**Desktop servo robotic arm: product brief**

**Who needs it and why**
- College labs and small workshops want a bench arm for teaching and for light pick-and-place. It has five turning axes and a two-finger gripper.
- Users program it from their own computer.

**What it must do**
- Payload: 100 g at full reach.
- Carry that payload at least 425 mm out from the vertical turning axis.
- Fingertips reach the bench surface everywhere from 150 to 275 mm from that axis.
- Swing through at least 160° about the vertical axis.
- Grip parts from thin sheet up to 35 mm wide, with finger faces that stay parallel.

**Size and mass**
- Arm: at most 1.5 kg, without cords and supply.
- The base and the turning body below the shoulder stay within a 160 mm circle, cords left out.

**What it connects to**
- The lab's bench plates: four M4 screws from below, on a 95 mm circle.
- The lab's bench supplies: 6 V, 10 A at most.
- A host computer on a serial line, 3.3 V signals.

**Use and safety**
- Indoors, dry, at room temperature; a few hours a day.
- A hand switch on the arm cuts all drives. When it is switched back on, nothing moves until the host says so.

**Volume and cost**
- 10 arms a year.
- Material and bought parts: about €350 an arm.
- Tooling: at most €500 for the whole run.

**Open**
- Processes, materials and suppliers.

The designer's answer:

**What the load asks of each joint**

1. **Worst pose.** The upper arm is at its lowest angle and everything beyond the elbow is level. I estimate 215 g for the upper arm, 120 g for the middle link, 105 g for the outer link and 80 g for the gripper, and add the 100 g payload.
   - Wrist: 9.81 × (0.105 × 45 + 0.08 × 125 + 0.1 × 188) / 1000 = 0.33 N m.
   - Elbow: 9.81 × (0.12 × 45 + 0.105 × 130 + 0.08 × 210 + 0.1 × 273) / 1000 = 0.62 N m.
   - Shoulder: 0.62 + 9.81 × (0.405 × 212 + 0.215 × 106) / 1000 = 1.69 N m.

2. **Hobby servos.** Each brings motor, gears, position sensor and driver in one case. Steppers with gearboxes and encoders would strain both €350 and 1.5 kg. I load a hobby servo for good with only a third of its stall torque.

**Where the elbow's motor sits**

3. **In the turret, not at the elbow.** A 60 g servo at the elbow would raise the shoulder's load to about 1.81 N m, and the shoulder drive gives 1.68. Instead, the elbow servo drives a double pulley that idles on the shoulder shaft, and a second belt runs up the arm. That pulley passes 0.62 × 16/22 = 0.45 N m straight to the turret, so the shoulder drive holds only 1.24 N m.

4. **Belt ratios.**

| Axis | Drive | Needed, N m | Steady, N m |
|---|---|---|---|
| Shoulder | 2.6 N m servo, 15:30 teeth | 1.24 | 1.68 |
| Elbow | 1.75 N m servo, 21:21, then 16:22 | 0.62 | 0.75 |
| Wrist pitch | 1.2 N m servo, direct | 0.33 | 0.40 |

   - One to one, the shoulder would have 0.84 N m and the elbow 0.55; both fall short.
   - The elbow ratio can hardly grow: 72° of shoulder plus 140° × 22/16 takes 265° of the servo's 270°. Software corrects the elbow for shoulder movement.
   - The shoulder belt sees 2.6 N m / 11.9 mm = 218 N at stall, so it is a 10 mm AT5 (230 N). The others are T5, 6 and 8 mm wide, at 105 of 120 N and 133 of 160 N.

5. **Pulleys held at both ends.** A servo's own output bearing shouldn't carry 218 N overhung. Each belt servo sits in a carrier, and a stub on its pulley runs in a 688 bearing in a plate beyond. Carrier and plate slide together to tension the belt; two bolts through both uprights lock them.

**A waist that lets cables through**

6. **Servo beside the axis.** A servo on the axis would block the cables. It stands 36 mm away and walks its 18-tooth gear round an equal fixed one, so a 180° servo gives ±90°. The turret turns on two 30 × 42 × 7 bearings, 20 mm apart on a hollow post: 1.69 N m / 20 mm = 85 N each, against a 2.9 kN rating.

7. **Bolted down.** Stretched out, the arm tips about its Ø120 base with about 1.3 N m, and base and turret hold it with 0.5. The four bench screws are essential.

**Links and gripper**

8. **Upper arm.** It is a box 35 mm wide with 2 mm walls, 240 mm between axes, split lengthwise so that belt and leads can be laid in. Its hollow front gives the folded gripper about 20 mm more room than a straight edge. The price is three idlers that lead the belt round the bow; the last sits on an eccentric that tensions it.

9. **Elbow clamp.** An M8 screw clamps axle, bearing rings, spacer and bush, metal on metal, so that creep in the plastic can't loosen the joint.

10. **Wrist.** The pitch servo lies in the 85 mm middle link. A 0.45 N m servo in the outer link rolls the gripper through a splined shaft in a 6800 bearing.

11. **Parallel fingers.** Fingers on plain pivots would touch wide parts at an edge. Geared 30 mm cranks with guide links keep the faces parallel and open them 39 mm. Steady force, at its least with the jaws shut, is 0.127 N m / (2 × 29.4 mm) = 2.16 N a jaw. Holding 100 g then needs a friction coefficient of 0.23, which rubber pads give. Shut, the pads press on each other, so thin sheet is held too.

**Making ten a year**

- **Printed PETG, 31 designs.** Moulds for so many shapes would far exceed €500. Milled aluminium links would weigh about twice as much. PETG stands a warm servo better than PLA. Loaded pieces lie so that bending runs along the layers, which is why arm, root and middle link are split flat.
- **Finished after printing.** Bearing seats are bored or reamed 0.08 mm under size; pivot eyes and dowel holes are reamed.
- **Turned aluminium** for post, retainer, spacers, stubs, axles, bush, belt eccentric and roll shaft; **steel** for shoulder shaft and wrist pin; **brass** for pivot sleeves. Most are short pieces of bar.
- **Laser-cut rubber** for the finger pads.
- **Bought:** six servos, five horns, three belts, 15 bearings, switch, cord grips, warning label, connectors, inserts and screws. Two circuit boards are made to order.

**Power and leads**

- The supply's plus core passes a latching rocker switch in the base. Supply and serial cores rise through the post, in a plastic liner, to the driver board.
- The board has a slow 5 A fuse, an electronic current limit of 8 A and an enable transistor. After a stop, only a host command turns the drives on again.
- Three leads cross the shoulder through a duct and run up the arm, kept off the belt by a guard in the root and by the arm's ribs. Wrist, roll and gripper leads have inline connectors.

**Order of assembly and service**

1. Finish seats; fit inserts and bearings.
2. Fit switch, cord grips, warning label, fixed gear and liner to the base.
3. Clamp the post in the turret floor, add waist servo and driver board, screw the post to the base and set the gear mesh.
4. Build the shoulder lying on one upright: shaft, drives, arm root and all three belts, then the second upright.
5. Set it on the floor, tension the two turret belts, lock the bolts and fit the shell.
6. Add the upper arm's far half with the middle link, then lid, near half and elbow screw; set the eccentric.
7. Add outer link and gripper; bolt down, set zeros and try it with 100 g.

With four screws out and the arm at 83°, the shell slides up and bares board, servos and belts.

**Check against the brief**

- Payload 100 g at full reach: met by calculation. The tightest margins are at elbow and wrist, about a fifth; link masses are still to be weighed.
- Carrying distance 425 mm: met, 471 mm to the pads' middle with the jaws fully open and 485 mm with them shut.
- Bench reach 150 to 275 mm: met, about 110 to 332 mm with the fingers shut and 143 to 292 mm with the jaws fully open, when the cranks draw the tips back 14 mm. That is why the fingers reach 35 mm past their pivots: with 25 mm, open jaws would reach only about 181 to 246 mm. At 150 mm the folded gripper stays about 70 mm clear of the turret. With the gripper upright the reach is only about 204 to 274 mm shut, and less open, because the shoulder stops at 28° and the elbow folds no further than 120°.
- Swing 160°: met, 180°.
- Grip up to 35 mm, and thin sheet: met, 0 to 39 mm.
- Mass 1.5 kg: not shown. I estimate 1.3 kg, but solid prints could pass the limit. Sum the sliced and bought pieces' masses before release; if they come to more than 1.5 kg, thin the shell.
- 160 mm circle: met, Ø142 mm.
- Bench screws and serial line: met, four M4 inserts on a 95 mm circle and 3.3 V signals.
- Supply, 10 A at most: met by calculation. At work the arm draws about 3.6 A. All six servos stalled at once would draw 10.8 A, so the driver board limits the current to 8 A within 10%, at most 8 × 1.1 = 8.8 A. Whether the servos' starting surges trip the limit has to be tried.
- Stop switch without restart: to be tested. The switch cuts the drives' supply; staying off afterwards depends on the controller's software.
- Indoors, a few hours a day: not shown. How hot the servos get while holding 100 g has to be measured, against the 80 °C or so at which PETG softens.
- Cost, €350 an arm and €500 for tooling: not costed; prints, turned pieces, boards and bought parts have yet to be priced. Hobby servos, printing and short turned pieces serve it. No piece needs a mould.

**Trade-offs and open points**

- There are no brakes; without power the upper arm sinks until the shell's slot catches it, and the links beyond can sink on to the bench. That could pinch a hand, and stays open: the buyer has yet to say whether a warning will do. If not, shoulder and elbow need brakes or balancing springs. To keep the hand that works it clear of the arm, the switch sits at the base's back, beside the cord grips; at the base's side it would lie under the arm when the waist is turned fully that way. Even so, at full turn the arm comes down only some 20 mm to the side of it. A label beside the switch warns: the arm sinks when switched off, so keep hands out from under it, and lower it first if there is time.
- Position is known only from the servos' potentiometers.
- With elbow and wrist both fully folded the gripper would hit the upper arm, so software must bar that. It must also keep the fingertips out of the shell: with the upper arm at 72°, the elbow folded 120° and the wrist 67°, they would lie 48 mm from the axis and 129 mm up, inside it.
- Changing a belt means opening arm, root and near upright.

design.py (build123d, millimetres) builds the pieces and their assembly, and ends with product, the parts list, where each made piece names the folder of its shop programs. Its other words: bodies: what moves as one, the first standing still; joins: how the copies of a body hold; joints: a tree, each at 0 in the pose drawn; loops: pins that close a linkage; couples: gears, screws, belts and cables; cables: drawn only; order: each copy with the way it comes from, and how far; show: about six seconds of the product at work; stands: false if it is held, hung or bolted down; mounted: what a wall, door or bench holds; yearly: how many are made in a year; spec: the ratings, loads, sizes and flows of such a product; drives: what moves each axis; tools: tool points with their payload. Part 1 of 4:

FILE: design.py
"""Desktop servo robotic arm: five axes and a geared parallel gripper, printed in PETG.

Base and turret pieces are built in the product's frame. The links are built lying flat:
x along the link from its own joint, y toward its back, z toward the near side.
The gripper has x along the roll axis, y across the fingers and z up from its deck.
"""
import math
from functools import cache

from build123d import *


SHOULDER_Z = 142
UPPER_L, UPPER_ANGLE = 240, 72
MIDDLE_L, MIDDLE_ANGLE = 85, 19
OUTER_L, OUTER_ANGLE = 87, -48
CRANK_ANGLE, CRANK_SHUT, CRANK_OPEN = 19, 11, 60
UPPER_LIMITS = (28, 100)  # above level; the controller stops just short of the slot's edges
ELBOW_LIMITS = (-120, 20)  # from straight; with the shoulder's range it takes 265 of the servo's 270 degrees
WRIST_LIMITS = (-90, 35)  # from straight

# ---- Walls, fits and holes ----
WALL = 2.4
GAP = 0.5  # between printed faces that move past each other
FIT = 0.3  # on the diameter of a printed pocket
LEAD_IN = 0.4
CLEAR = {2: 2.4, 2.2: 2.6, 2.9: 3.4, 3: 3.4, 4: 4.5, 8: 8.4}  # ISO 273 clearance holes
PILOT = {2: 1.7, 2.2: 1.9, 2.9: 2.3}  # for tapping screws
INSERT_L = 6
DOWEL_D, DOWEL_L, DOWEL_DEPTH = 3, 10, 6
WASHERS = {3: (7, 3.2, 0.5), 4: (9, 4.3, 0.8)}  # ISO 7089: outside, bore, thickness

# ---- Ball bearings, ISO 15: bore, outside, width ----
B684, B688, B6700, B6800, B6806 = (4, 9, 4), (8, 16, 5), (10, 15, 4), (10, 19, 5), (30, 42, 7)
SPACER_D, SPACER_LONG, SPACER_SHORT = 10.5, 11, 2  # bear on the inner ring of a 688 only
SPACER_PILOT = 11  # keeps a spacer that is shut in between two bearings in line for the shaft
PRESS = 0.08  # a bored seat is so much under its outer ring
FLOAT = 0.25  # one shoulder of each pair of bearings stands back so far, and the spacer alone sets their distance
JOURNAL_D = B6800[0] - 0.02  # slides in a 6700 or 6800
SEAT_LIP = 1  # shoulder behind an outer ring
F688_FLANGE = (18, 1.1)  # of the flanged 688 at the wrist

# ---- Hobby servos. Case: length, width, above and below the ears' underside. Ears: length, hole pitches, hole ----
EAR_T = 2.5
STANDARD = dict(length=40.4, width=20, up=10, down=26.7, axis=10.1, ears=54.5, pitch=49.5, across=10, hole=4.4,
                boss=13, boss_h=1.6, spline=5.9, teeth=25, spline_h=3.8, screw=3)
SERVOS = {
    "standard": STANDARD,
    "low": STANDARD | dict(down=16),
    "mini": STANDARD | dict(length=32.4, width=16.8, up=9, down=22, axis=8.4, ears=44.5, pitch=39.5, across=0, hole=3.4),
    "micro": dict(length=22.8, width=12.2, up=6.8, down=15.9, axis=6.1, ears=32.3, pitch=27.8, across=0, hole=2,
                  boss=11.6, boss_h=4, spline=4.8, teeth=21, spline_h=3, screw=2),
}
HORN_D, HORN_T, HORN_TOP, HORN_PCD, HORN_HUB = 20, 2.5, 17, 14, 9  # round 25-tooth horn; its top above the ears' underside
HORN_POCKET = 1
LEAD_NOTCH = 5  # for the lead at the end of a servo's case
ARM_HORN_L, ARM_HORN_T, ARM_HORN_TOP, ARM_HORN_HUB, ARM_HORN_HOLE = 18, 1.5, 15, 7.2, 13  # the micro servo's one-armed horn

# ---- Belts and pulleys, ISO 17396. Profiles: pitch line above the land, back above the pitch line, half a tooth (along the belt, below the land) ----
PITCH, GROOVE_PLAY, FLANGE_T, FLANGE_RISE = 5, 0.1, 1, 0.7  # a flange stands so far above the pitch line
T5 = dict(name="T5", line=0.5, back=0.5, tooth=[(0.9, 1.2), (1.3, 0)])
AT5 = dict(name="AT5", line=0.6, back=0.9, tooth=[(1.25, 1.2), (1.8, 0)])
SHOULDER_TEETH, SHOULDER_BELT, SHOULDER_BELT_W = (15, 30), 51, 10  # servo's and arm's wheel; teeth and width of the AT5 belt
RELAY_TEETH, RELAY_BELT, RELAY_BELT_W = 21, 49, 6  # elbow servo to the double pulley, one to one
ELBOW_TEETH, ELBOW_BELT, ELBOW_BELT_W = (16, 22), 120, 8  # double pulley to the middle link

# ---- Base ----
BASE_D, BASE_H, BASE_WALL, BASE_FLOOR = 120, 30.5, 3, 4
BASE_HOLE_D, BASE_HOLE_Z, BASE_HOLE_ANGLE = 6, 8, -66
BENCH_PCD, BENCH_BOSS_D, RIB_T, RIB_H = 95, 12, 4, 12  # four M4 from below
TOWER_D, TOWER_H, TOWER_DOOR = 36, 20.5, (8, 16.5)
BRIDGE_ANGLE, BRIDGE_R, BRIDGE_H = 135, (27, 37), (11, 14)  # a window in one rib holds the supply's minus core down, clear of the waist gear
GRIP_ANGLES, GRIP_Z, GRIP_HOLE, GRIP_FLATS, PANEL_T = (158, 182), 11.5, 11.1, 10, 2  # strain relief bushings for a 6 mm cord; at this height the switch clears the waist gear's screws
CORD_D = 6
SWITCH_ANGLE, SWITCH_HOLE = 204, (19.4, 13)  # a 21 x 15 rocker switch in a 2 mm panel, at the back, where the arm doesn't swing
LABEL_ANGLES, LABEL_Z, LABEL_T = (219, 251), (5, 25), 0.2  # the warning beside the switch
PANEL_R = 58.5  # the flat faces that take bushings and switch

# ---- Waist, all of it ----
WAIST_MODULE, WAIST_TEETH, WAIST_BACKLASH, GEAR_Z = 2, 18, 0.1, (21.5, 31.5)
MESH_SHIFT = 0.5  # the servo slides so far on its M3 screws, and is set where the teeth have no play
WAIST_CENTRES = WAIST_MODULE * WAIST_TEETH
TIP_RELIEF = 1  # the waist gear's tips pass so far under the post's collar
POST_BORE, POST_SPIGOT_D, POST_SPIGOT_Z, POST_COLLAR_D, POST_PCD, POST_TAP = 14, 17, 19.5, 33.5, 23, 9
POST_SCREW_Z = 13.5
LINER_BORE, LINER_FLANGE_T = 12, 1.2
FLOOR_Z, FLOOR_D = (33, 37), 132.6
HUB_D, HUB_TOP = 50, 60
POST_TOP, RETAINER_T = HUB_TOP - 0.3, 3
WAIST_EAR_Z = GEAR_Z[1] - HORN_POCKET + HORN_TOP

# ---- Turret ----
SKIRT_D, SKIRT_Z, TOP_SIDE, TOP_CORNER, TOP_Z, TOP_EDGE_R = 142, 32, 106, 14, 152, 8
SLOT = (55, 42)
SLOT_RIB = (4, 10)  # under the slot's front and back edge, which catch the arm when the power is off
VENT_D, VENT_X = 8, (-43, -33, 33, 43)
RIM_TOP, SHELL_SCREW_Z, SHELL_SCREW_R, SHELL_SCREW_ANGLES = 43, 38, 68.8, (35, 90, 215, 270)
UPRIGHT_Y, UPRIGHT_T = 25.5, 5
UPRIGHT_EDGE = [(52, FLOOR_Z[1]), (52, 106), (44, 124), (12, TOP_Z - WALL)]
ARCH, CABLE_DOOR, TENON_X, TENON = (30, 61.5), (24, 79), 36, (12, 3.5)  # widths and heights
LUG_X, LUG_T, LUG_TOP, LUG_SCREW = (26, 52), 8, 53, (45, 48)
JACK_WEB = (10, 8)  # length and width of the web from a tension screw's boss to the corner of its lug
WINDOW_AT, WINDOW = (-12, 110), (24, 20)
DUCT_AT, DUCT_D, DUCT_BORE, DUCT_END_Y = (9.5, 88), 15, 12, 4.5  # takes the arm's leads past the relay belt
SERVO_X, SERVO_Z, SERVO_SLIDE = 31, 80, 5  # the middle and the length of a belt servo's travel: 3.5 to slip the belt on, 1.5 to take it up
SHAFT_D, SHAFT_L, SHAFT_TAP = B688[0] - 0.02, 2 * UPRIGHT_Y - 0.4, 10  # a sliding fit in the bearings
BOARD_OUTLINE = [(-44, 27), (44, 27), (44, 45), (27, 57), (-27, 57), (-44, 45)]
BOARD_HOLES, BOARD_Z, BOARD_T = [(39.5, 31.5), (-39.5, 31.5), (-26, 52), (26, 52)], 41, 1.6
SOCKET_X, SOCKET_Y = (-22.5, -13.5, -4.5, 4.5, 13.5, 22.5), 42  # waist, elbow, wrist, roll, gripper, shoulder
POWER_AT, SERIAL_AT = (-29.5, 31), (-33.5, 42)
POWER_PINS = (5, 2.7)  # pitch and holes of an XT30

# ---- Shoulder and elbow drive, all of it. In the servo's frame: x down, y outward, z along the output from the ears' underside ----
CARRIER_T, CARRIER_PLAY = 6, 0.1
CARRIER = [(-39.5, -13), (14.5, -13), (19.5, -8), (19.5, 20.5), (-25.5, 20.5), (-39.5, 13)]
SERVO_EAR_Y = UPRIGHT_Y - UPRIGHT_T - CARRIER_T
TIES, TIE_POST_D, TIE_SPIGOT, TIE_HOLE = [(17, 16), (-21, 16)], 9, (7, 2), 4.3  # two bolts through both uprights clamp a drive between them
JACK_AT, JACK_NOSE = (24.5, 23.5), (8, 9)  # y and z of the screw that tensions the belt; height and width of its nose
POST_RIB = (20, 15)  # length and height of the rib behind the post that carries the nose
PULLEY_TOP, PULLEY_BORE = 29.5, 6.5
PLATE_Z, PLATE_R, PLATE_BOSS = (30.5, 2 * SERVO_EAR_Y + CARRIER_T), 14.5, (22, 4.5)
STUB_FLANGE, STUB_SPIGOT, STUB_END = (21, 1.5), (PULLEY_BORE - 0.03, 2), 38.5
PLATE_SEAT_Z = STUB_END - B688[2] - FLOAT

# ---- Upper arm ----
ARM_HALF, ARM_BACK_R, ARM_WALL = 17.5, 6, 2
ARM_BACK = [(0, 22), (120, 41), (UPPER_L, 22)]
ARM_FRONT = [(56, -19), (95, -7), (125, -0.3), (145, 1.3), (165, -0.4), (185, -4.8), (205, -12), (225, -21.5)]
ROOT_L, ROOT_FRONT, ROOT_FACE, ROOT_R, ROOT_HUB_R = 54, -3, 17, 24.5, 16
ROOT_HOLES = [(18.5, 77, 3.5), (18.5, -27, 1.5), (17, 0, 1)]  # in the near face: radius, angle, diameter
ROOT_ROOM = (-14.5, 14)  # between the root's plates
TONGUE, TONGUE_ROOM = [(50, -0.6), (84, -0.6), (96, 4), (96, 34), (91, 36), (50, 36)], 12.5  # the root's end between the arm's halves
BELT_GATE = (68, 16)  # round the shoulder's axis: the elbow belt passes the root's front wall here
PEG_AT, PEG_D, ROOT_DOWELS = (88, 21), 8, [(49, 1.5), (88, 6.5)]
SHOULDER_WHEEL = (3.5, ROOT_ROOM[1])  # the toothed width of the shoulder pulley
LARGE_WHEEL, SMALL_WHEEL, DOUBLE_BEARINGS = (-14, -7.5), (-6.25, 2.25), (-10.5, -3.5)  # of the double pulley
GUARD_T, GUARD_END, FENCE_L, FENCE_W = 1.2, 190, 39, 3.8  # a wall between leads and elbow belt: round the hub, along the belt, across to the back
CHANNEL_X, CHANNEL_Z = 42, (-6.5, 10)  # the root's back wall is thinner so far, where the leads climb past the belt
ARM_SCREWS, ARM_SCREW_Z, ARM_NUT_Z = [(66.5, 8.5), (125, 26), (199.5, 6.5)], 15, (-14.5, -9.25)
ARM_POST_D, SLIM_POST_D, ROOT_BOSS_D = 14, 9, 18
ARM_BELT_Z = sum(SMALL_WHEEL) / 2
ROOT_IDLER_AT, TOOTHED_IDLER_AT = (66.5, 6.5), (111, 27.5)
BACK_IDLER_D, IDLER_TEETH, IDLER_LANE, IDLER_ROOM = 20, 10, ELBOW_BELT_W + 1, 12
IDLER_HALF = IDLER_LANE / 2 + FLANGE_T
IDLER_AXLE, IDLER_PIN = (JOURNAL_D, 8.5, 20.5), (B684[0], 20)  # the first arm screw passes through the axle
IDLER_AXLE_DEPTH, IDLER_PIN_DEPTH = 10.5, 11  # of their holes, each way from their middles
IDLER_SHOULDER = 2.6  # on the diameter of axle or pin; it bears on the inner ring only
THROW, THROW_ANGLE = 2.2, 160  # the last idler sits on an eccentric, which takes up 3.8 mm of belt
ECCENTRIC_D, ECCENTRIC_HEAD, ECCENTRIC_SLOT, ECCENTRIC_POST_D = 14.5, (17.5, 2.5), (1.5, 1.5), 21
ECCENTRIC_SEAT_D, ECCENTRIC_COLLAR_D, ECCENTRIC_TAP = 18, 12.5, 12  # the collar bears on the inner ring only
ARM_DOWELS, ARM_RIBS = [(80, -6), (170, 4.5)], (100, 160)
BELT_LANE, RIB_WINDOW = 11, ((8, 20), (5.5, 13.5))  # the ribs leave these ways for belt and leads
ELBOW_R, CHEEKS = 24, (-14, 8)  # the fork's inner faces
CAP_T, CAP_EDGE, DISH_R, DISH_DEPTH = 4.5, 2.4, 16, 2.5
LEAD_WAY_R = (12, 21.5)  # the ring in which the leads pass the elbow
FOLD_RELIEF, FOLD_RELIEF_AT, FOLD_RELIEF_ANGLE = (18, 14), (-9, -23), -25  # the arm's front wall ends short here, and lets the middle link fold in
AXLE_NECK_D, AXLE_FLANGE, AXLE_BORE, AXLE_END = 12, (14.5, 1), 8.2, 12  # axle and bush take the elbow screw's pull, metal on metal
AXLE_PRESS, BUSH_PLAY, ELBOW_SPACER_D = 0.06, 0.04, 12.5
CAP_SEAT = ARM_HALF + CAP_T - DISH_DEPTH

# ---- Middle link ----
MIDDLE_HALF, MIDDLE_SEAM, NOSE_R = 17, SMALL_WHEEL[1], 22.3
MIDDLE_TOP = [(6.5, 25.4), (45, 26.2), (84, 23.3)]
MIDDLE_BELLY = [(22.5, -14.5), (28, -8), (33, -4.8), (39, -3.9), (45, -4.5)]
MIDDLE_CHIN = (74, -20.5)
MIDDLE_ROOM = [(0, 22.9), (45, 23.8), (MIDDLE_L, NOSE_R - 2), (MIDDLE_L, 0), (75.3, -17.5), (45.6, -1.8), (37, -1.4), (26, -5), (0, -5)]
LEAD_DOOR_AT, LEAD_DOOR, LEAD_FLOOR_Z = (22, 11), (18, 14), 3.5
DISC_Z = (CHEEKS[0] + GAP, CHEEKS[1] - GAP)
ELBOW_BEARINGS = (DISC_Z[0], DISC_Z[1] - B6800[2])
WRIST_SERVO_ANGLE, WRIST_EAR_Z = -14, -3
POCKET_PLAY, POCKET_T, POCKET_X = 0.1, 2, [(-28, -22), (-3, 3)]  # cheeks that centre the wrist servo on the wrist pin
LID_HOLE = 3.6  # ISO 273 coarse, for M3
MIDDLE_DOWELS = [(-10.5, -7.5), (79, -16.5)]
LEAD_EXIT_ANGLE, LEAD_EXIT_Z = 30, (-13, -4.5)
PIN_D, PIN_L, PIN_BORE, PIN_CHAMFER = B688[0] - 0.02, 7, (6, 2), 0.3  # slides in the bearing
PIN_FOOT, PIN_SHOULDER = (16, 1), 0.5  # an M4 screw from inside clamps the foot on the lid
PIN_BOSS_Z = WRIST_EAR_Z + SERVOS["low"]["down"] + GAP

# ---- Outer link ----
OUTER_HALF, CHEEK_IN, CHEEK_R, CREASE_X, TIP_HALF, COVER_TIP_T = 23, 17.5, 23, 42, 16, 2.5
OUTER_TOP, OUTER_BELLY = (CREASE_X, 22.2), [(20, -25.3), (CREASE_X, -23.3)]
OUTER_MOUTH = 24  # top and bottom wall begin here
COLLAR_R, COLLAR_X = 23, 79
FIN, FIN_HALF = [(OUTER_MOUTH, -23), (30, -29), (56.5, -32.5), (64.5, -21), (64.5, -17)], 11
ROLL_EAR_X, BULKHEAD_T, NOSE_X = 50, 9, 77
OUTER_ROOM = [(OUTER_MOUTH, 20.2), (CREASE_X, 19.9), (NOSE_X, 15), (NOSE_X, -15), (CREASE_X, -20.9), (OUTER_MOUTH, -22.7)]
REGISTER_X, REGISTER_H = (27, 35), 2  # the cover's spigot between the link's walls
COVER_SCREWS = [(40, 18, 22), (83.5, 12.8, 16), (83.5, -12.8, 16)]  # x, y and the height of the seat
LEAD_SLOT, TIE_SLOTS, LEAD_HOLE = (31, 1, 10, 5), [(50, 3), (50, -3)], (44, 14)
WRIST_BEARING_Z = MIDDLE_HALF + PIN_L - B688[2]
ROLL_BEARING_X = OUTER_L - B6800[2] - GAP

# ---- Gripper ----
DISC_X = (OUTER_L + GAP, 94)
SHAFT_FLAT, CLAMP_X, CLAMP_L, CLAMP_NUT_Z = 4.2, 90.8, 30, -12
ROLL_SCREW_L, ROLL_SCREW_BORE = 25, 5.8
DECK_Z, DECK_HALF, DECK_END = (1, 4), 19.5, 121
BLOCK_Z = (1, 9)  # pivot blocks and fingers
CRANK_AT, GUIDE_AT, CRANK_L = (106, 10), (132, 4.5), 30
JAW_MODULE, JAW_TEETH, JAW_BACKLASH, JAW_WIDTH = 1.25, 16, 0.15, 5.3
LINK_T, LINK_R, EYE_D, SLEEVE_L = 3.5, 4, 4.5, 4
SLEEVE_D = EYE_D - 0.04  # runs in a reamed eye
PROUD_SCREW_Z = 20  # the far guide link's screw stands on a jam nut
LINK_PLAY = (SLEEVE_L - LINK_T) / 2
FINGER_L, FINGER_W, FINGER_TIP_Z, FINGER_KNUCKLE = 35, 7, (-2.5, 5.5), 5  # beyond the guide link's pivot; long enough to reach the bench with open jaws
FINGER_FLANK = 6  # its deep flank begins so far behind that pivot
PAD, PAD_T, PAD_R, PAD_SQUEEZE = (16, 8), 2, 1, 0.7
MICRO_EAR_Z = -1.9
MOTOR_CAN = (8, 10, 8.5)
BRACKET, BRACKET_Z, BRACKET_STEP = (14, -3, 13), (15.3, 25.5), 20  # length and the two sides
BRACKET_SCREWS = [(1, 18.6), (8, 18.6)]
RED_BOARD, RED_BOARD_AT, RED_BOARD_HOLES = (20, 18), (100, 5, 27.5), [(0.5, 5.5), (0.5, -5.5)]
CLIP_AT, CLIP_T, CLIP_W, CLIP_SLIT = (4.9, 2.3), 1, 4.4, 1  # the clamp's eye, from its screw
WIRE_PITCH, WIRES_IN, WIRES_OUT = 3.6, (7.5, 0), (-6, 0)  # the middle one of three solder holes


# ---- Outlines and features that several pieces share ----
UP = (Align.CENTER, Align.CENTER, Align.MIN)
CUT = Mode.SUBTRACT


def polar(radius, angle):
    return radius * math.cos(math.radians(angle)), radius * math.sin(math.radians(angle))


def level(z):
    return Plane.XY.offset(z)


def layer(sketch, z0, z1, mode=Mode.ADD):
    """Extrudes a sketch between two heights."""
    extrude(Pos(0, 0, z0) * sketch, amount=z1 - z0, dir=(0, 0, 1), mode=mode)


def barrel(d, z0, z1, mode=Mode.ADD):
    """A boss or a bore between two heights, at the current locations."""
    with Locations((0, 0, min(z0, z1))):
        Cylinder(d / 2, abs(z1 - z0), align=UP, mode=mode)


def block(xs, ys, zs, mode=Mode.ADD):
    with Locations((sum(xs) / 2, sum(ys) / 2, sum(zs) / 2)):
        Box(abs(xs[1] - xs[0]), abs(ys[1] - ys[0]), abs(zs[1] - zs[0]), mode=mode)


def seat(d, mouth, floor):
    """A bore with a lead-in chamfer at its mouth."""
    barrel(d, mouth, floor, CUT)
    with Locations(Location((0, 0, mouth), (180 if floor < mouth else 0, 0, 0))):
        Cone(d / 2 + LEAD_IN, d / 2, LEAD_IN, align=UP, mode=CUT)


def insert_hole(thread, mouth, way, depth=INSERT_L + 2):
    """For a brass heat-set insert."""
    barrel(thread + 1, mouth, mouth + way * depth, CUT)


def countersink(head_d, mouth, way):
    with Locations(Location((0, 0, mouth), (180 if way < 0 else 0, 0, 0))):
        Cone(head_d / 2, 0, head_d / 2, align=UP, mode=CUT)


def clocking_slot(pivot, at, width):
    """A short slot that points at the pivot, so that the two needn't be an exact distance apart."""
    with BuildSketch(mode=Mode.PRIVATE) as slot:
        with Locations(at):
            SlotCenterToCenter(0.8, width, rotation=math.degrees(math.atan2(at[1] - pivot[1], at[0] - pivot[0])))
    return slot.sketch


def ring_of(pcd, start=45):
    return [polar(pcd / 2, start + 90 * k) for k in range(4)]


def case_middle(kind):
    return SERVOS[kind]["axis"] - SERVOS[kind]["length"] / 2


def ear_holes(kind):
    s = SERVOS[kind]
    return [(case_middle(kind) + i * s["pitch"] / 2, j * s["across"] / 2) for i in (-1, 1) for j in ((-1, 1) if s["across"] else (0,))]


def spline_top(kind):
    return SERVOS[kind]["up"] + SERVOS[kind]["boss_h"] + SERVOS[kind]["spline_h"]


def spline_socket(kind):
    """The start of a hub on a servo's spline."""
    return SERVOS[kind]["up"] + SERVOS[kind]["boss_h"] + 0.5


def spline_corners(kind):
    s = SERVOS[kind]
    return [polar(s["spline"] / 2 - 0.25 * (k % 2), 180 * k / s["teeth"]) for k in range(2 * s["teeth"])]


def spline_outline(kind):
    with BuildSketch() as outline:
        Polygon(*spline_corners(kind), align=None)
    return outline.sketch


def gear_outline(module, teeth, backlash, first):
    """Involute teeth of 20 degrees; one tooth points at the angle first."""
    pitch_r = module * teeth / 2
    base_r, root_r, tip_r = pitch_r * math.cos(math.radians(20)), pitch_r - 1.25 * module, pitch_r + module

    def unrolled(r):
        return math.tan(math.acos(base_r / r)) - math.acos(base_r / r)

    def half(r):
        return math.degrees((math.pi * module - backlash) / (4 * pitch_r) + unrolled(pitch_r) - unrolled(max(r, base_r)))

    with BuildSketch() as outline:
        with BuildLine():
            for k in range(teeth):
                middle = first + 360 * k / teeth
                for side in (-1, 1):
                    Line(*[polar(r, middle + side * half(r)) for r in (root_r, base_r)])
                    ThreePointArc(*[polar(r, middle + side * half(r)) for r in (base_r, pitch_r, tip_r)])
                Line(polar(tip_r, middle - half(tip_r)), polar(tip_r, middle + half(tip_r)))
                Line(polar(root_r, middle + half(root_r)), polar(root_r, middle + 360 / teeth - half(root_r)))
        make_face()
    return outline.sketch


def pitch_radius(teeth):
    return teeth * PITCH / (2 * math.pi)


def flange_d(teeth):
    return 2 * (pitch_radius(teeth) + FLANGE_RISE)


def pulley_outline(profile, teeth, first=0):
    """One groove lies at the angle first."""
    (tip, depth), (root, _) = profile["tooth"]
    half = [(-depth - GROOVE_PLAY, tip + GROOVE_PLAY), (0, root + GROOVE_PLAY)]
    with BuildSketch() as outline:
        Circle(pitch_radius(teeth) - profile["line"])
        with PolarLocations(pitch_radius(teeth) - profile["line"], teeth, first):
            Polygon(*[(x, -y) for x, y in half], *half[::-1], align=None, mode=CUT)
    return outline.sketch


class Belt:
    """The pitch line of a belt that runs anticlockwise round wheels (x, y, radius). It passes a wheel of negative radius with its back."""

    def __init__(self, *wheels):
        self.wheels, self.headings, self.runs = wheels, [], []
        for (x0, y0, r0), (x1, y1, r1) in zip(wheels, wheels[1:] + wheels[:1]):
            span = math.hypot(x1 - x0, y1 - y0)
            self.headings.append(math.atan2(y1 - y0, x1 - x0) - math.asin((r1 - r0) / span))
            self.runs.append(math.sqrt(span ** 2 - (r1 - r0) ** 2))
        self.wraps = [abs(r) * (math.copysign(1, r) * (self.headings[k] - self.headings[k - 1]) % math.tau) for k, (_, _, r) in enumerate(wheels)]
        self.starts = [sum(self.wraps[:k] + self.runs[:k]) for k in range(len(wheels))]
        self.length = sum(self.wraps + self.runs)
        self.teeth = round(self.length / PITCH)

    def point(self, s, out=0.0):
        """The point s along the belt, and so far outside its pitch line."""
        s %= self.length
        k = max(i for i, start in enumerate(self.starts) if start <= s + 1e-9)
        x, y, r = self.wheels[k]
        wound = min(s - self.starts[k], self.wraps[k])
        heading, run = self.headings[k - 1] + wound / r, s - self.starts[k] - wound
        return x + (r + out) * math.sin(heading) + run * math.cos(heading), y - (r + out) * math.cos(heading) + run * math.sin(heading)

    def tooth_angle(self, k):
        """Where a tooth lies on wheel k."""
        step = self.length / self.teeth
        x, y = self.point(round((self.starts[k] + self.wraps[k] / 2) / step) * step)
        return math.degrees(math.atan2(y - self.wheels[k][1], x - self.wheels[k][0]))


def servo_height(belt_teeth, teeth):
    """Where a turret servo stands in its slots when its belt is tight."""
    small, large = map(pitch_radius, teeth)
    free = belt_teeth * PITCH - math.pi * (small + large)
    centres = (free + math.sqrt(free ** 2 - 8 * (large - small) ** 2)) / 4
    return SHOULDER_Z - math.sqrt(centres ** 2 - SERVO_X ** 2)


SHOULDER_SERVO_Z, ELBOW_SERVO_Z = servo_height(SHOULDER_BELT, SHOULDER_TEETH), servo_height(RELAY_BELT, (RELAY_TEETH, RELAY_TEETH))
ECCENTRIC = Pos(ARM_SCREWS[2]) * Rot(0, 0, THROW_ANGLE)  # in the upper arm
IDLERS_AT = [ROOT_IDLER_AT, TOOTHED_IDLER_AT, tuple((ECCENTRIC * Pos(THROW, 0)).position)[:2]]
BELTS = {
    "shoulder": Belt((0, SHOULDER_Z, pitch_radius(SHOULDER_TEETH[1])), (SERVO_X, SHOULDER_SERVO_Z, pitch_radius(SHOULDER_TEETH[0]))),
    "relay": Belt((0, SHOULDER_Z, pitch_radius(RELAY_TEETH)), (-SERVO_X, ELBOW_SERVO_Z, pitch_radius(RELAY_TEETH))),
    "elbow": Belt((0, 0, pitch_radius(ELBOW_TEETH[0])), *[(*at, -BACK_IDLER_D / 2 - T5["back"]) for at in IDLERS_AT[::2]],
                  (UPPER_L, 0, pitch_radius(ELBOW_TEETH[1])), (*TOOTHED_IDLER_AT, pitch_radius(IDLER_TEETH))),
}

# ---- The frames of the links ----
SIDE = Rot(90, 0, 0)
UPPER = SIDE * Pos(0, SHOULDER_Z) * Rot(0, 0, UPPER_ANGLE)
MIDDLE = UPPER * Pos(UPPER_L, 0) * Rot(0, 0, MIDDLE_ANGLE - UPPER_ANGLE)
OUTER = MIDDLE * Pos(MIDDLE_L, 0) * Rot(0, 0, OUTER_ANGLE - MIDDLE_ANGLE)
HAND = OUTER * Rot(-90, 0, 0)
FLIP, ALONG_X = Rot(180, 0, 0), Location(Plane.YZ)
WAIST_MOUNT = Pos(0, -WAIST_CENTRES, WAIST_EAR_Z) * Rot(0, 180, 0)
WRIST_MOUNT = Pos(MIDDLE_L, 0) * Rot(0, 0, WRIST_SERVO_ANGLE)  # in the middle link
ROLL_MOUNT = Pos(ROLL_EAR_X, 0, 0) * ALONG_X  # in the outer link
MICRO_MOUNT = Pos(*CRANK_AT, MICRO_EAR_Z) * Rot(0, 0, 180)  # in the gripper


def panel(angle):
    """A flat on the base's wall, z outward."""
    return Rot(0, 0, angle) * Pos(PANEL_R, 0, GRIP_Z) * ALONG_X


def radial(angle):
    """The seat of a screw in the shell's skirt, z outward."""
    return Rot(0, 0, angle) * Pos(SHELL_SCREW_R, 0, SHELL_SCREW_Z) * ALONG_X


# ---- Base and waist ----
def make_base():
    with BuildPart() as base:
        barrel(BASE_D, 0, BASE_H)
        chamfer(base.edges().filter_by(GeomType.CIRCLE), LEAD_IN)
        barrel(BASE_D - 2 * BASE_WALL, BASE_FLOOR, BASE_H, CUT)
        barrel(TOWER_D, BASE_FLOOR, TOWER_H)  # carries the fixed gear and the post
        barrel(TOWER_D - 6, TOWER_H, GEAR_Z[0])
        with BuildSketch(level(BASE_FLOOR)):  # ribs and bench bosses
            for angle in (45, 135):
                Rectangle(BASE_D - BASE_WALL, RIB_T, rotation=angle)
            with Locations(*ring_of(BENCH_PCD)):
                Circle(BENCH_BOSS_D / 2)
        extrude(amount=RIB_H - BASE_FLOOR)
        with Locations(Rot(0, 0, BRIDGE_ANGLE)):
            block((BRIDGE_R[0] - RIB_T, BRIDGE_R[1] + RIB_T), (-RIB_T / 2, RIB_T / 2), (BASE_FLOOR, BRIDGE_H[1]))
            block(BRIDGE_R, (-RIB_T, RIB_T), (BASE_FLOOR, BRIDGE_H[0]), CUT)
        with Locations(*ring_of(BENCH_PCD)):
            insert_hole(4, 0, 1, RIB_H - 2)
        barrel(LINER_BORE, BASE_FLOOR, GEAR_Z[0], CUT)
        seat(POST_SPIGOT_D + 0.2, GEAR_Z[0], POST_SPIGOT_Z - LINER_FLANGE_T - 0.1)
        for angle in (90, 180):  # doors for the cables
            with Locations(Rot(0, 0, angle)):
                block((0, TOWER_D / 2 + 1), (-TOWER_DOOR[0] / 2, TOWER_DOOR[0] / 2), (BASE_FLOOR, TOWER_DOOR[1]), CUT)
        with Locations(*ring_of(POST_PCD)):
            barrel(CLEAR[3], 0, GEAR_Z[0], CUT)
            barrel(6, 0, POST_SCREW_Z, CUT)
        for angle, half in [(GRIP_ANGLES[0], 8.5), (GRIP_ANGLES[1], 8.5), (SWITCH_ANGLE, 12)]:  # flats, as thin as the snaps need
            with Locations(panel(angle)):
                block((-half, half), (BASE_FLOOR - GRIP_Z, 7), (-PANEL_T - 1, 0))
                block((-half, half), (-8, 8), (0, 3), CUT)
                block((-half + 1, half - 1), (-7, 7), (-PANEL_T - 2, -PANEL_T), CUT)
        with BuildSketch(*[Plane(panel(angle)) for angle in GRIP_ANGLES]):
            Circle(GRIP_HOLE / 2)
            Rectangle(GRIP_HOLE, GRIP_FLATS, mode=Mode.INTERSECT)
        extrude(amount=-PANEL_T, mode=CUT)
        with BuildSketch(Plane(panel(SWITCH_ANGLE))):
            Rectangle(*SWITCH_HOLE)
        extrude(amount=-PANEL_T, mode=CUT)
        with Locations(Rot(0, 0, BASE_HOLE_ANGLE) * Pos(BASE_D / 2, 0, BASE_HOLE_Z) * ALONG_X):
            Hole(BASE_HOLE_D / 2, BASE_WALL + 1)
    return base.part


def make_fixed_gear():
    with BuildPart() as gear:
        layer(gear_outline(WAIST_MODULE, WAIST_TEETH, WAIST_BACKLASH, -90), *GEAR_Z)
        seat(POST_SPIGOT_D + 0.2, GEAR_Z[1], GEAR_Z[0])
        with Locations(*ring_of(POST_PCD)):
            barrel(3.2, *GEAR_Z, CUT)
    return gear.part


def horn_seat(top):
    """The pocket and screw holes of a wheel that sits on a round horn."""
    seat(HORN_D + FIT, HORN_TOP - HORN_POCKET, HORN_TOP)
    barrel(PULLEY_BORE, HORN_TOP, top, CUT)
    with Locations(*ring_of(HORN_PCD)):
        barrel(3.2, HORN_TOP, top, CUT)


def make_waist_gear():
    top = HORN_TOP - HORN_POCKET + GEAR_Z[1] - GEAR_Z[0]
    with BuildPart() as gear:
        layer(gear_outline(WAIST_MODULE, WAIST_TEETH, WAIST_BACKLASH, 90 + 180 / WAIST_TEETH), HORN_TOP - HORN_POCKET, top)
        with BuildSketch(level(HORN_TOP - HORN_POCKET)):  # outside the pitch circle the teeth end short of the post's collar
            Circle(WAIST_CENTRES)
            Circle(WAIST_CENTRES / 2, mode=CUT)
        extrude(amount=TIP_RELIEF, mode=CUT)
        horn_seat(top)
    return gear.part


POST_SEAT_D = B6806[0] - 0.02  # g6: the inner rings stand still and are clamped
POST_PROFILE = [(POST_SPIGOT_D / 2 - LEAD_IN, POST_SPIGOT_Z), (POST_SPIGOT_D / 2, POST_SPIGOT_Z + LEAD_IN), (POST_SPIGOT_D / 2, GEAR_Z[1]),
                (POST_COLLAR_D / 2, GEAR_Z[1]), (POST_COLLAR_D / 2, FLOOR_Z[0]), (POST_SEAT_D / 2, FLOOR_Z[0]),
                (POST_SEAT_D / 2, POST_TOP - LEAD_IN), (POST_SEAT_D / 2 - LEAD_IN, POST_TOP)]


def make_post():
    with BuildPart() as post:
        with BuildSketch(Plane.XZ):
            Polygon((POST_BORE / 2, POST_SPIGOT_Z), *POST_PROFILE, (POST_BORE / 2, POST_TOP), align=None)
        revolve(axis=Axis.Z)
        with Locations(*ring_of(POST_PCD)):  # tapped M3
            barrel(3, GEAR_Z[1], GEAR_Z[1] + POST_TAP, CUT)
        with Locations(*ring_of(POST_PCD, 0)):
            barrel(3, POST_TOP - POST_TAP, POST_TOP, CUT)
    return post.part


def make_post_liner():
    """Keeps the cables off the post's metal edges."""
    with BuildPart() as liner:
        barrel(POST_BORE - 0.2, POST_SPIGOT_Z, HUB_TOP + RETAINER_T + 1)
        barrel(POST_SPIGOT_D - FIT, POST_SPIGOT_Z - LINER_FLANGE_T, POST_SPIGOT_Z)
        Hole(LINER_BORE / 2, 2 * HUB_TOP)
    return liner.part


# Turned rings: outside, bore, length
RINGS = {
    "Post spacer": (POST_COLLAR_D, B6806[0] + 0.2, HUB_TOP - FLOOR_Z[0] - 2 * B6806[2]),
    "Retainer": (POST_COLLAR_D, POST_BORE, RETAINER_T),
    "Long spacer": (SPACER_D, B688[0] + 0.2, SPACER_LONG),
    "Short spacer": (SPACER_D, B688[0] + 0.2, SPACER_SHORT),
    "Elbow spacer": (ELBOW_SPACER_D, B6800[0] + 0.2, ELBOW_BEARINGS[1] - ELBOW_BEARINGS[0] - B6800[2]),
    "Idler axle": IDLER_AXLE,
    "Pivot sleeve": (SLEEVE_D, 3.1, SLEEVE_L),
}


def ring(outside, bore, length):
    with BuildPart() as turned:
        Cylinder(outside / 2, length, align=UP)
        Hole(bore / 2)
    return turned.part


def make_post_spacer():
    return ring(*RINGS["Post spacer"])


def make_long_spacer():
    return ring(*RINGS["Long spacer"])


def make_short_spacer():
    return ring(*RINGS["Short spacer"])


def make_elbow_spacer():
    return ring(*RINGS["Elbow spacer"])


def make_idler_axle():
    return ring(*RINGS["Idler axle"])


def make_pivot_sleeve():
    return ring(*RINGS["Pivot sleeve"])


def make_retainer():
    with BuildPart() as retainer:
        add(ring(*RINGS["Retainer"]))
        with Locations(*ring_of(POST_PCD, 0)):
            Hole(CLEAR[3] / 2)
    return retainer.part


# ---- Turret ----
JACKS = [(side * (SERVO_X + JACK_AT[0]), side * (SERVO_EAR_Y - JACK_AT[1])) for side in (1, -1)]  # shoulder, elbow


def make_turret_floor():
    inner_face = UPRIGHT_Y - UPRIGHT_T
    with BuildPart() as floor:
        barrel(FLOOR_D, *FLOOR_Z)
        chamfer(floor.edges().filter_by(GeomType.CIRCLE), LEAD_IN)
        barrel(HUB_D, FLOOR_Z[1], HUB_TOP)
        with BuildSketch(level(FLOOR_Z[1])):  # lugs for the uprights, and a rib to the hub
            with GridLocations(sum(LUG_X), 2 * inner_face - LUG_T, 2, 2):
                Rectangle(LUG_X[1] - LUG_X[0], LUG_T)
            with GridLocations(0, 2 * inner_face - 2 * LUG_T + RIB_T, 1, 2):
                Rectangle(2 * TENON_X, RIB_T)
            with Locations(*JACKS):
                Circle(5)
            with Locations(*[(side * LUG_X[1], side * (LUG_T - inner_face)) for side in (1, -1)]):  # takes the tension screw's pull into the lug
                Rectangle(*JACK_WEB, rotation=45)
        extrude(amount=LUG_TOP - FLOOR_Z[1])
        with Locations(*JACKS):
            insert_hole(4, LUG_TOP, -1, 2 * INSERT_L)
        with BuildSketch(level(FLOOR_Z[1] - LEAD_IN)):  # lugs for the shell
            with Locations(*[Rot(0, 0, angle) * Pos(FLOOR_D / 2 - 4, 0) for angle in SHELL_SCREW_ANGLES]):
                Rectangle(9, 10)
            Circle(FLOOR_D / 2, mode=Mode.INTERSECT)
        extrude(amount=RIM_TOP - 1 - FLOOR_Z[1] + LEAD_IN)
        with Locations(*[(x, 0) for x in VENT_X]):  # air for the servos; it leaves by the shell's slot
            barrel(VENT_D, *FLOOR_Z, CUT)
        with Locations(*[radial(angle) for angle in SHELL_SCREW_ANGLES]):
            Hole(PILOT[2.9] / 2, 11)
        seat(B6806[1] - PRESS, FLOOR_Z[0], FLOOR_Z[0] + B6806[2])
        seat(B6806[1] - PRESS, HUB_TOP, HUB_TOP - B6806[2] - FLOAT)
        barrel(B6806[1] - 3 * SEAT_LIP, FLOOR_Z[0], HUB_TOP, CUT)
        with BuildSketch(level(FLOOR_Z[0])):  # mortises
            with GridLocations(2 * TENON_X, 2 * UPRIGHT_Y - UPRIGHT_T, 2, 2):
                Rectangle(TENON[0] + FIT, UPRIGHT_T + FIT)
        extrude(amount=FLOOR_Z[1] - FLOOR_Z[0], mode=CUT)
        with Locations(*[turn * SIDE * Pos(side * LUG_SCREW[0], LUG_SCREW[1]) for turn in (Rot(0, 0, 0), Rot(0, 0, 180)) for side in (-1, 1)]):
            insert_hole(4, inner_face, -1, LUG_T)
        with Locations(WAIST_MOUNT):  # the waist servo stands head down on two pillars
            for end in (-1, 1):
                near = case_middle("low") + end * (STANDARD["length"] / 2 + FIT)
                block((near, near + end * 9.5), (-10, 10), (EAR_T, WAIST_EAR_Z - FLOOR_Z[1]))
            with Locations(*ear_holes("low")):
                insert_hole(3, EAR_T, 1)
            barrel(HORN_D + 1 + 2 * MESH_SHIFT, STANDARD["up"], HORN_TOP, CUT)
            with Locations((-8, 0)):  # clears the hump of its gear case
                barrel(11.5, STANDARD["up"], HORN_TOP, CUT)
        with Locations(*BOARD_HOLES):
            barrel(6.5, FLOOR_Z[1], BOARD_Z)
        with Locations(BOARD_HOLES[0]):  # a peg: no driver reaches under the shoulder servo
            barrel(2.6, BOARD_Z, BOARD_Z + BOARD_T)
        with Locations(*BOARD_HOLES[1:]):
            barrel(PILOT[2.9], FLOOR_Z[0], BOARD_Z, CUT)
    return floor.part


def make_upright():
    """x and y are the turret's x and z; z points inward from the outer face."""
    servo, opposite = Pos(SERVO_X, SERVO_Z) * Rot(0, 0, -90), Pos(-SERVO_X, SERVO_Z) * Rot(0, 0, -90)
    with BuildPart() as upright:
        with BuildSketch() as plate:
            Polygon(*UPRIGHT_EDGE, *[(-x, y) for x, y in UPRIGHT_EDGE[::-1]], align=None)
            with Locations((-TENON_X, FLOOR_Z[1]), (TENON_X, FLOOR_Z[1])):
                Rectangle(TENON[0], 2 * TENON[1])
            chamfer(plate.vertices().group_by(Axis.Y)[0], 1)
            with Locations((0, FLOOR_Z[1])):  # arch over the hub, and the cables' way
                for (width, top), corner in ((ARCH, 1), (CABLE_DOOR, 6)):
                    RectangleRounded(width, 2 * (top - FLOOR_Z[1]), corner, mode=CUT)
            with Locations(WINDOW_AT):  # shows the belts, to check their tension
                RectangleRounded(*WINDOW, 8, mode=CUT)
            with Locations(servo * Pos(case_middle("standard"), 0)):  # both drives slide in these to tension their belts
                RectangleRounded(STANDARD["length"] + SERVO_SLIDE + 2 * GAP, STANDARD["width"] + 2 * GAP, 1, mode=CUT)
            with Locations(servo * Pos(STANDARD["axis"] + SERVO_SLIDE / 2, 0)):  # lets the servo's lead through
                Rectangle(LEAD_NOTCH, LEAD_NOTCH, mode=CUT)
            with Locations(opposite):
                SlotCenterToCenter(SERVO_SLIDE, PLATE_BOSS[0] + 2 * FIT, mode=CUT)
            with Locations(*[place * Pos(x, side * y) for place, side in ((servo, 1), (opposite, -1)) for x, y in TIES]):
                SlotCenterToCenter(SERVO_SLIDE, CLEAR[4], mode=CUT)
        extrude(amount=UPRIGHT_T)
        with Locations(DUCT_AT):
            barrel(DUCT_D, 0, UPRIGHT_Y - DUCT_END_Y)
            seat(DUCT_BORE, 0, UPRIGHT_Y - DUCT_END_Y)
        with Locations((0, SHOULDER_Z)):
            with Locations((0, 0, UPRIGHT_T)):  # bears on the inner ring of the arm's bearing
                Cone(7.5, SPACER_D / 2, UPRIGHT_Y - UPRIGHT_T - ARM_HALF, align=UP)
            seat(B688[0], 0, UPRIGHT_Y - ARM_HALF)
        with Locations((-LUG_SCREW[0], LUG_SCREW[1]), LUG_SCREW):
            Hole(CLEAR[4] / 2)
    return upright.part


def make_servo_carrier():
    """With the bearing plate it makes a frame that holds a belt pulley at both ends, and slides as one between the uprights."""
    (lower_x, tie_y), (jack_y, jack_z), (nose_h, nose_w) = TIES[0], JACK_AT, JACK_NOSE
    with BuildPart() as carrier:
        with BuildSketch():
            Polygon(*CARRIER, align=None)
            with Locations((case_middle("standard"), 0)):
                Rectangle(STANDARD["length"] + 2 * CARRIER_PLAY, STANDARD["width"] + 2 * CARRIER_PLAY, mode=CUT)
            with Locations((STANDARD["axis"], 0)):  # lets the servo's lead through
                Rectangle(3.4, 4, mode=CUT)
        extrude(amount=-CARRIER_T)
        with Locations(*TIES):
            barrel(TIE_POST_D, -CARRIER_T, PLATE_Z[0])
            barrel(TIE_SPIGOT[0], PLATE_Z[0], PLATE_Z[0] + TIE_SPIGOT[1])
        chamfer(carrier.edges().group_by(Axis.Z)[-1], LEAD_IN)
        with BuildSketch(Plane.YZ.offset(lower_x)):  # the tension screw's nose, on a gusset
            tip = jack_y + nose_w / 2
            Polygon((tie_y, 0), (tie_y + TIE_POST_D / 2, 0), (tip, jack_z - nose_w), (tip, jack_z + nose_w / 2), (tie_y, jack_z + nose_w / 2), align=None)
            with Locations(JACK_AT):
                Circle(CLEAR[4] / 2, mode=CUT)
        extrude(amount=nose_h / 2, both=True)
        with BuildSketch(Plane.XZ.offset(-tie_y)):  # takes the tension screw's pull from the post into the plate
            Polygon((lower_x, 0), (lower_x, POST_RIB[1]), (lower_x - POST_RIB[0], 0), align=None)
        extrude(amount=TIE_POST_D / 2, both=True)
        with Locations(*TIES):
            barrel(TIE_HOLE, -CARRIER_T, PLATE_Z[1], CUT)
        with Locations(*ear_holes("standard")):
            insert_hole(3, 0, -1, CARRIER_T)
    return carrier.part


def make_bearing_plate():
    """Lines itself up on the pulley's stub before the tie bolts are tightened."""
    boss_end = PLATE_Z[1] + PLATE_BOSS[1]
    with BuildPart() as plate:
        with BuildSketch(level(PLATE_Z[0])):
            Polygon((0, 0), *TIES, align=None)
            Circle(PLATE_R)
            for x, y in TIES:
                SlotCenterPoint((x / 2, y / 2), (x, y), TIE_POST_D + 2)
        extrude(amount=PLATE_Z[1] - PLATE_Z[0])
        barrel(PLATE_BOSS[0], PLATE_Z[1], boss_end)
        chamfer(plate.edges().group_by(Axis.Z)[-1], LEAD_IN)
        barrel(STUB_FLANGE[0] + 2 * GAP, PLATE_Z[0], PLATE_SEAT_Z, CUT)  # for the stub's flange and screws
        seat(B688[1] - PRESS, PLATE_SEAT_Z, STUB_END)
        barrel(B688[1] - 2 * SEAT_LIP, STUB_END, boss_end, CUT)
        sockets = (PLATE_Z[0], PLATE_Z[0] + TIE_SPIGOT[1] + FLOAT)
        with Locations(TIES[0]):
            barrel(TIE_SPIGOT[0] + FIT, *sockets, CUT)
        layer(clocking_slot(*TIES, TIE_SPIGOT[0] + FIT), *sockets, CUT)
        with Locations(*TIES):
            barrel(CLEAR[4], *PLATE_Z, CUT)
    return plate.part


def make_pulley_stub():
    """Carries a belt pulley's outer end into the bearing plate."""
    with BuildPart() as stub:
        barrel(STUB_SPIGOT[0], PULLEY_TOP - STUB_SPIGOT[1], PULLEY_TOP)
        barrel(STUB_FLANGE[0], PULLEY_TOP, PULLEY_TOP + STUB_FLANGE[1])
        barrel(SHAFT_D, PULLEY_TOP, STUB_END)
        ends = stub.edges().group_by(Axis.Z)
        chamfer(ends[0] + ends[-1], LEAD_IN)
        with Locations(*ring_of(HORN_PCD)):
            barrel(CLEAR[3], PULLEY_TOP, STUB_END, CUT)
    return stub.part


def round_to_square(radius, z0, side, corner, z1):
    """The solid between a circle and a rounded square, their outlines divided alike."""
    flat = side / 2 - corner
    share = 90 * flat / (2 * flat + math.pi * corner / 2)
    circle, square = [], []
    for turn in (Rot(0, 0, 90 * k) for k in range(4)):
        circle += [turn * Edge.make_three_point_arc(*[(*polar(radius, a), z0) for a in angles]) for angles in ((-share, 0, share), (share, 45, 90 - share))]
        tip = flat + corner / math.sqrt(2)
        square += [turn * Edge.make_line((side / 2, -flat, z1), (side / 2, flat, z1)),
                   turn * Edge.make_three_point_arc((side / 2, flat, z1), (tip, tip, z1), (flat, side / 2, z1))]
    with BuildPart() as body:
        loft([Face(Wire(circle)), Face(Wire(square))], ruled=True)
    return body.part


def make_turret_shell():
    """With its four screws out and the upper arm at 83 degrees it slides up the arm, and lays board, fuse, servos and belts open."""
    with BuildPart() as room:
        add(round_to_square(FLOOR_D / 2 + FIT, RIM_TOP, TOP_SIDE - 2 * WALL, TOP_CORNER - WALL, TOP_Z - WALL))
        fillet(room.edges().group_by(Axis.Z)[-1], TOP_EDGE_R - WALL)
        with BuildSketch(level(TOP_Z)):
            with GridLocations(SLOT[0] + SLOT_RIB[0], 0, 2, 1):
                Rectangle(SLOT_RIB[0], SKIRT_D)
        extrude(amount=-WALL - SLOT_RIB[1], mode=CUT)
    with BuildPart() as shell:
        add(round_to_square(SKIRT_D / 2, SKIRT_Z, TOP_SIDE, TOP_CORNER, TOP_Z))
        fillet(shell.edges().group_by(Axis.Z)[-1], TOP_EDGE_R)
        add(room.part, mode=CUT)
        seat(FLOOR_D + 2 * FIT, SKIRT_Z, RIM_TOP)  # centres on the floor
        with BuildSketch(level(TOP_Z)):
            Rectangle(*SLOT)
        extrude(amount=-2 * WALL, mode=CUT)
        with Locations(*[radial(angle) for angle in SHELL_SCREW_ANGLES]):
            barrel(CLEAR[2.9], -4, 0, CUT)
            barrel(6, 0, 4, CUT)
    return shell.part


def make_shoulder_shaft():
    with BuildPart() as shaft:
        Cylinder(SHAFT_D / 2, SHAFT_L)
        chamfer(shaft.edges().filter_by(GeomType.CIRCLE), LEAD_IN)
        for end in (-1, 1):  # tapped M4
            seat(4, end * SHAFT_L / 2, end * (SHAFT_L / 2 - SHAFT_TAP))
    return shaft.part


def servo_pulley(profile, teeth, start, end):
    """A flanged pulley on a round horn, its teeth between two heights above the servo's ears."""
    with BuildPart() as pulley:
        barrel(HORN_D + 5, HORN_TOP - HORN_POCKET, start - FLANGE_T)
        barrel(flange_d(teeth) + 1, start - FLANGE_T, start)
        layer(pulley_outline(profile, teeth), start, end)
        barrel(flange_d(teeth) + 1, end, PULLEY_TOP)
        horn_seat(PULLEY_TOP)
    return pulley.part


def make_shoulder_pulley():
    return servo_pulley(AT5, SHOULDER_TEETH[0], *[SERVO_EAR_Y + z for z in SHOULDER_WHEEL])


def make_elbow_pulley():
    return servo_pulley(T5, RELAY_TEETH, *[SERVO_EAR_Y - z for z in LARGE_WHEEL[::-1]])


DOUBLE_TOP = SMALL_WHEEL[1] + FLANGE_T

def make_double_pulley():
    with BuildPart() as pulley:
        layer(pulley_outline(T5, RELAY_TEETH, BELTS["relay"].tooth_angle(0) - UPPER_ANGLE), *LARGE_WHEEL)
        barrel(2 * ROOT_R - 1, LARGE_WHEEL[1], SMALL_WHEEL[0])
        layer(pulley_outline(T5, ELBOW_TEETH[0], BELTS["elbow"].tooth_angle(0)), *SMALL_WHEEL)
        barrel(flange_d(ELBOW_TEETH[0]), SMALL_WHEEL[1], DOUBLE_TOP)
        barrel(B688[1] + 7, LARGE_WHEEL[0], DOUBLE_BEARINGS[0], CUT)  # clears the arm's far hub
        seat(B688[1] - PRESS, DOUBLE_BEARINGS[0], DOUBLE_BEARINGS[0] + B688[2])
        seat(B688[1] - PRESS, DOUBLE_TOP, DOUBLE_BEARINGS[1] - FLOAT)
        Hole(SPACER_PILOT / 2)
    return pulley.part


def idler(outline, flange, size):
    """A flanged wheel with one bearing in its middle, pressed in against a lip."""
    with BuildPart() as wheel:
        layer(outline, -IDLER_HALF, IDLER_HALF)
        for side in (-1, 1):
            barrel(flange, side * IDLER_LANE / 2, side * IDLER_HALF)
        seat(size[1] - PRESS, IDLER_HALF, -size[2] / 2)
        Hole((size[0] + IDLER_SHOULDER) / 2 + GAP)
    return wheel.part


def make_back_idler():
    with BuildSketch() as outline:
        Circle(BACK_IDLER_D / 2)
    return idler(outline.sketch, BACK_IDLER_D + 2, B6700)


def make_toothed_idler():
    return idler(pulley_outline(T5, IDLER_TEETH, BELTS["elbow"].tooth_angle(4)), flange_d(IDLER_TEETH), B684)


# ---- Upper arm ----
def arm_outline():
    with BuildSketch() as outline:
        with BuildLine():
            Polyline(ARM_FRONT[-1], (UPPER_L, -8), *ARM_BACK[::-1], (0, ROOT_FRONT), (ROOT_L, ROOT_FRONT), ARM_FRONT[0])
            Spline(*ARM_FRONT)
        make_face()
    return outline.sketch


def arm_body(inset):
    """The arm between its two discs; with an inset, the room inside it."""
    with BuildPart() as body:
        outline = offset(arm_outline(), -inset, kind=Kind.INTERSECTION, mode=Mode.PRIVATE) if inset else arm_outline()
        layer(outline, inset - ARM_HALF, ARM_HALF - inset)
        back = body.edges().filter_by(Plane.XY).filter_by(lambda edge: edge.center().Y > ARM_BACK[0][1])
        fillet(back, ARM_BACK_R - inset)
    return body.part


def dowel_bosses(places, half):
    """Posts that meet at the parting face of two halves, each with a dowel's hole."""
    with Locations(*places):
        barrel(7.5, -half, half)
        for side in (-1, 1):
            seat(DOWEL_D, 0, side * DOWEL_DEPTH)


def idler_posts(d, size, half):
    """Two posts, at the current location, that hold an idler's inner ring between their shoulders."""
    for side in (-1, 1):
        barrel(d, ARM_BELT_Z + side * IDLER_ROOM / 2, side * half)
        barrel(size[0] + IDLER_SHOULDER, ARM_BELT_Z + side * size[2] / 2, side * half)


def half_of(whole, keep):
    with BuildPart() as half:
        add(whole)
        split(bisect_by=Plane.XY, keep=keep)
    return half.part


def back_y(x):
    """The arm's back, between shoulder and knee."""
    return ARM_BACK[0][1] + (ARM_BACK[1][1] - ARM_BACK[0][1]) * x / ARM_BACK[1][0]


def root_room(back_wall, length):
    with BuildSketch(mode=Mode.PRIVATE) as outline:
        Polygon((0, ROOT_FRONT + ARM_WALL), (length, ROOT_FRONT + ARM_WALL), *[(x, back_y(x) - back_wall) for x in (length, 0)], align=None)
    return outline.sketch


GUARD_R = flange_d(ELBOW_TEETH[0]) / 2 + GAP


@cache
def arm_root():
    """Both halves as one."""
    with BuildPart() as tongue:
        with BuildSketch(level(-ARM_HALF)):
            Polygon(*TONGUE, align=None)
        extrude(amount=2 * ARM_HALF)
        add(Pos(0, -FIT / 2) * arm_body(ARM_WALL), mode=Mode.INTERSECT)
    with BuildPart() as root:
        block((0, ROOT_L), (ROOT_FRONT, 2 * ROOT_R), (-ROOT_FACE, ROOT_FACE))
        add(arm_body(0), mode=Mode.INTERSECT)
        add(tongue.part)
        with BuildSketch():  # blunts the cheeks' edges where the back wall ends
            Polygon(*[(x, back_y(x) + dy) for x, dy in ((0, -1.2), (ROOT_HUB_R, -1.2), (ROOT_HUB_R, 1), (0, 1))], align=None)
        extrude(amount=ARM_HALF, both=True, mode=CUT)
        layer(root_room(3, ROOT_L - 10), *ROOT_ROOM, CUT)
        layer(root_room(2 * ARM_WALL + GAP, TONGUE[2][0]), -TONGUE_ROOM, TONGUE_ROOM, CUT)
        layer(root_room(ARM_WALL, CHANNEL_X), *CHANNEL_Z, CUT)
        block((ROOT_L + 6, TONGUE[2][0]), (ROOT_R, 2 * ROOT_R), (ARM_BELT_Z - BELT_LANE / 2, ARM_BELT_Z + BELT_LANE / 2), CUT)  # the belt's upper run
        for inside, face in zip(ROOT_ROOM, (-ROOT_FACE, ROOT_FACE)):
            barrel(2 * ROOT_R - 4, inside, face)
        barrel(2 * ROOT_R, ROOT_ROOM[1], ROOT_FACE - 1)
        with BuildSketch(level(ROOT_ROOM[0])):  # room for the pulleys and belts
            Circle(ROOT_R + 1)
            Rectangle(*BELT_GATE)
            Rectangle(2 * ROOT_HUB_R, 3 * ROOT_R)
        extrude(amount=ROOT_ROOM[1] - ROOT_ROOM[0], mode=CUT)
        for side in (-1, 1):
            barrel(2 * ROOT_HUB_R, side * ROOT_FACE, side * ARM_HALF)
        layer(pulley_outline(AT5, SHOULDER_TEETH[1], BELTS["shoulder"].tooth_angle(0) - UPPER_ANGLE), *SHOULDER_WHEEL)
        barrel(2 * ROOT_R, SHOULDER_WHEEL[0] - FLANGE_T, SHOULDER_WHEEL[0])
        barrel(B688[1] + 5, ROOT_ROOM[0], B688[2] + SEAT_LIP - ARM_HALF)
        barrel(2 * GUARD_R, SMALL_WHEEL[1], DOUBLE_TOP + GAP, CUT)  # for the double pulley's flange
        seat(B688[1] - PRESS, -ARM_HALF, B688[2] - ARM_HALF)
        seat(B688[1] - PRESS, ARM_HALF, ARM_HALF - B688[2] - FLOAT)
        Hole(B688[1] / 2 - SEAT_LIP)
        for radius, angle, d in ROOT_HOLES:
            with Locations(polar(radius, angle)):
                barrel(d, ROOT_FACE - d - 1, ARM_HALF, CUT)
        with Locations(ARM_SCREWS[0]):
            for side in (-1, 1):
                barrel(ROOT_BOSS_D, ARM_BELT_Z + side * IDLER_ROOM / 2, side * (ARM_HALF - ARM_WALL))
        with Locations(ROOT_IDLER_AT):
            idler_posts(ARM_POST_D, B6700, TONGUE_ROOM)
            for side in (-1, 1):
                seat(B6700[0], ARM_BELT_Z + side * B6700[2] / 2, side * IDLER_AXLE_DEPTH)
        with Locations(ARM_SCREWS[0]):  # the halves' posts and pegs carry the arm's moment
            Hole(CLEAR[4] / 2)
            for side in (-1, 1):
                seat(ARM_POST_D + 0.2, side * (ARM_HALF - ARM_WALL), side * TONGUE_ROOM)
        layer(clocking_slot(ARM_SCREWS[0], PEG_AT, PEG_D + 0.2), -ARM_HALF, ARM_HALF, CUT)
        block((ROOT_L - 10, ROOT_L), (ROOT_FRONT + 1, ROOT_DOWELS[0][1]), (-TONGUE_ROOM, TONGUE_ROOM))
        dowel_bosses(ROOT_DOWELS, TONGUE_ROOM + 1)
    return root.part


def make_arm_root_near_half():
    along_belt = Rot(0, 0, math.degrees(BELTS["elbow"].headings[-1]) + 180)
    with BuildSketch() as guard:  # keeps the leads off the elbow belt until they have climbed past it
        Circle(GUARD_R + GUARD_T)
        Circle(GUARD_R, mode=CUT)
        Polygon((0, 0), *[polar(3 * ROOT_R, angle) for angle in (90, GUARD_END)], align=None, mode=Mode.INTERSECT)
        with Locations((0, GUARD_R)):
            Rectangle(FENCE_L, GUARD_T, align=Align.MIN)
        with Locations((FENCE_L, GUARD_R)):
            Rectangle(GUARD_T, FENCE_W, align=Align.MIN)
    with BuildPart() as half:
        add(half_of(arm_root(), Keep.TOP))
        layer(along_belt * guard.sketch, SMALL_WHEEL[0] + GAP, SHOULDER_WHEEL[0])
        with Locations(along_belt * Pos(FENCE_L, GUARD_R)):  # ties its end to the back wall
            block((0, GUARD_T), (0, FENCE_W + 1), (0, SHOULDER_WHEEL[0]))
    return half.part


def make_arm_root_far_half():
    return half_of(arm_root(), Keep.BOTTOM)
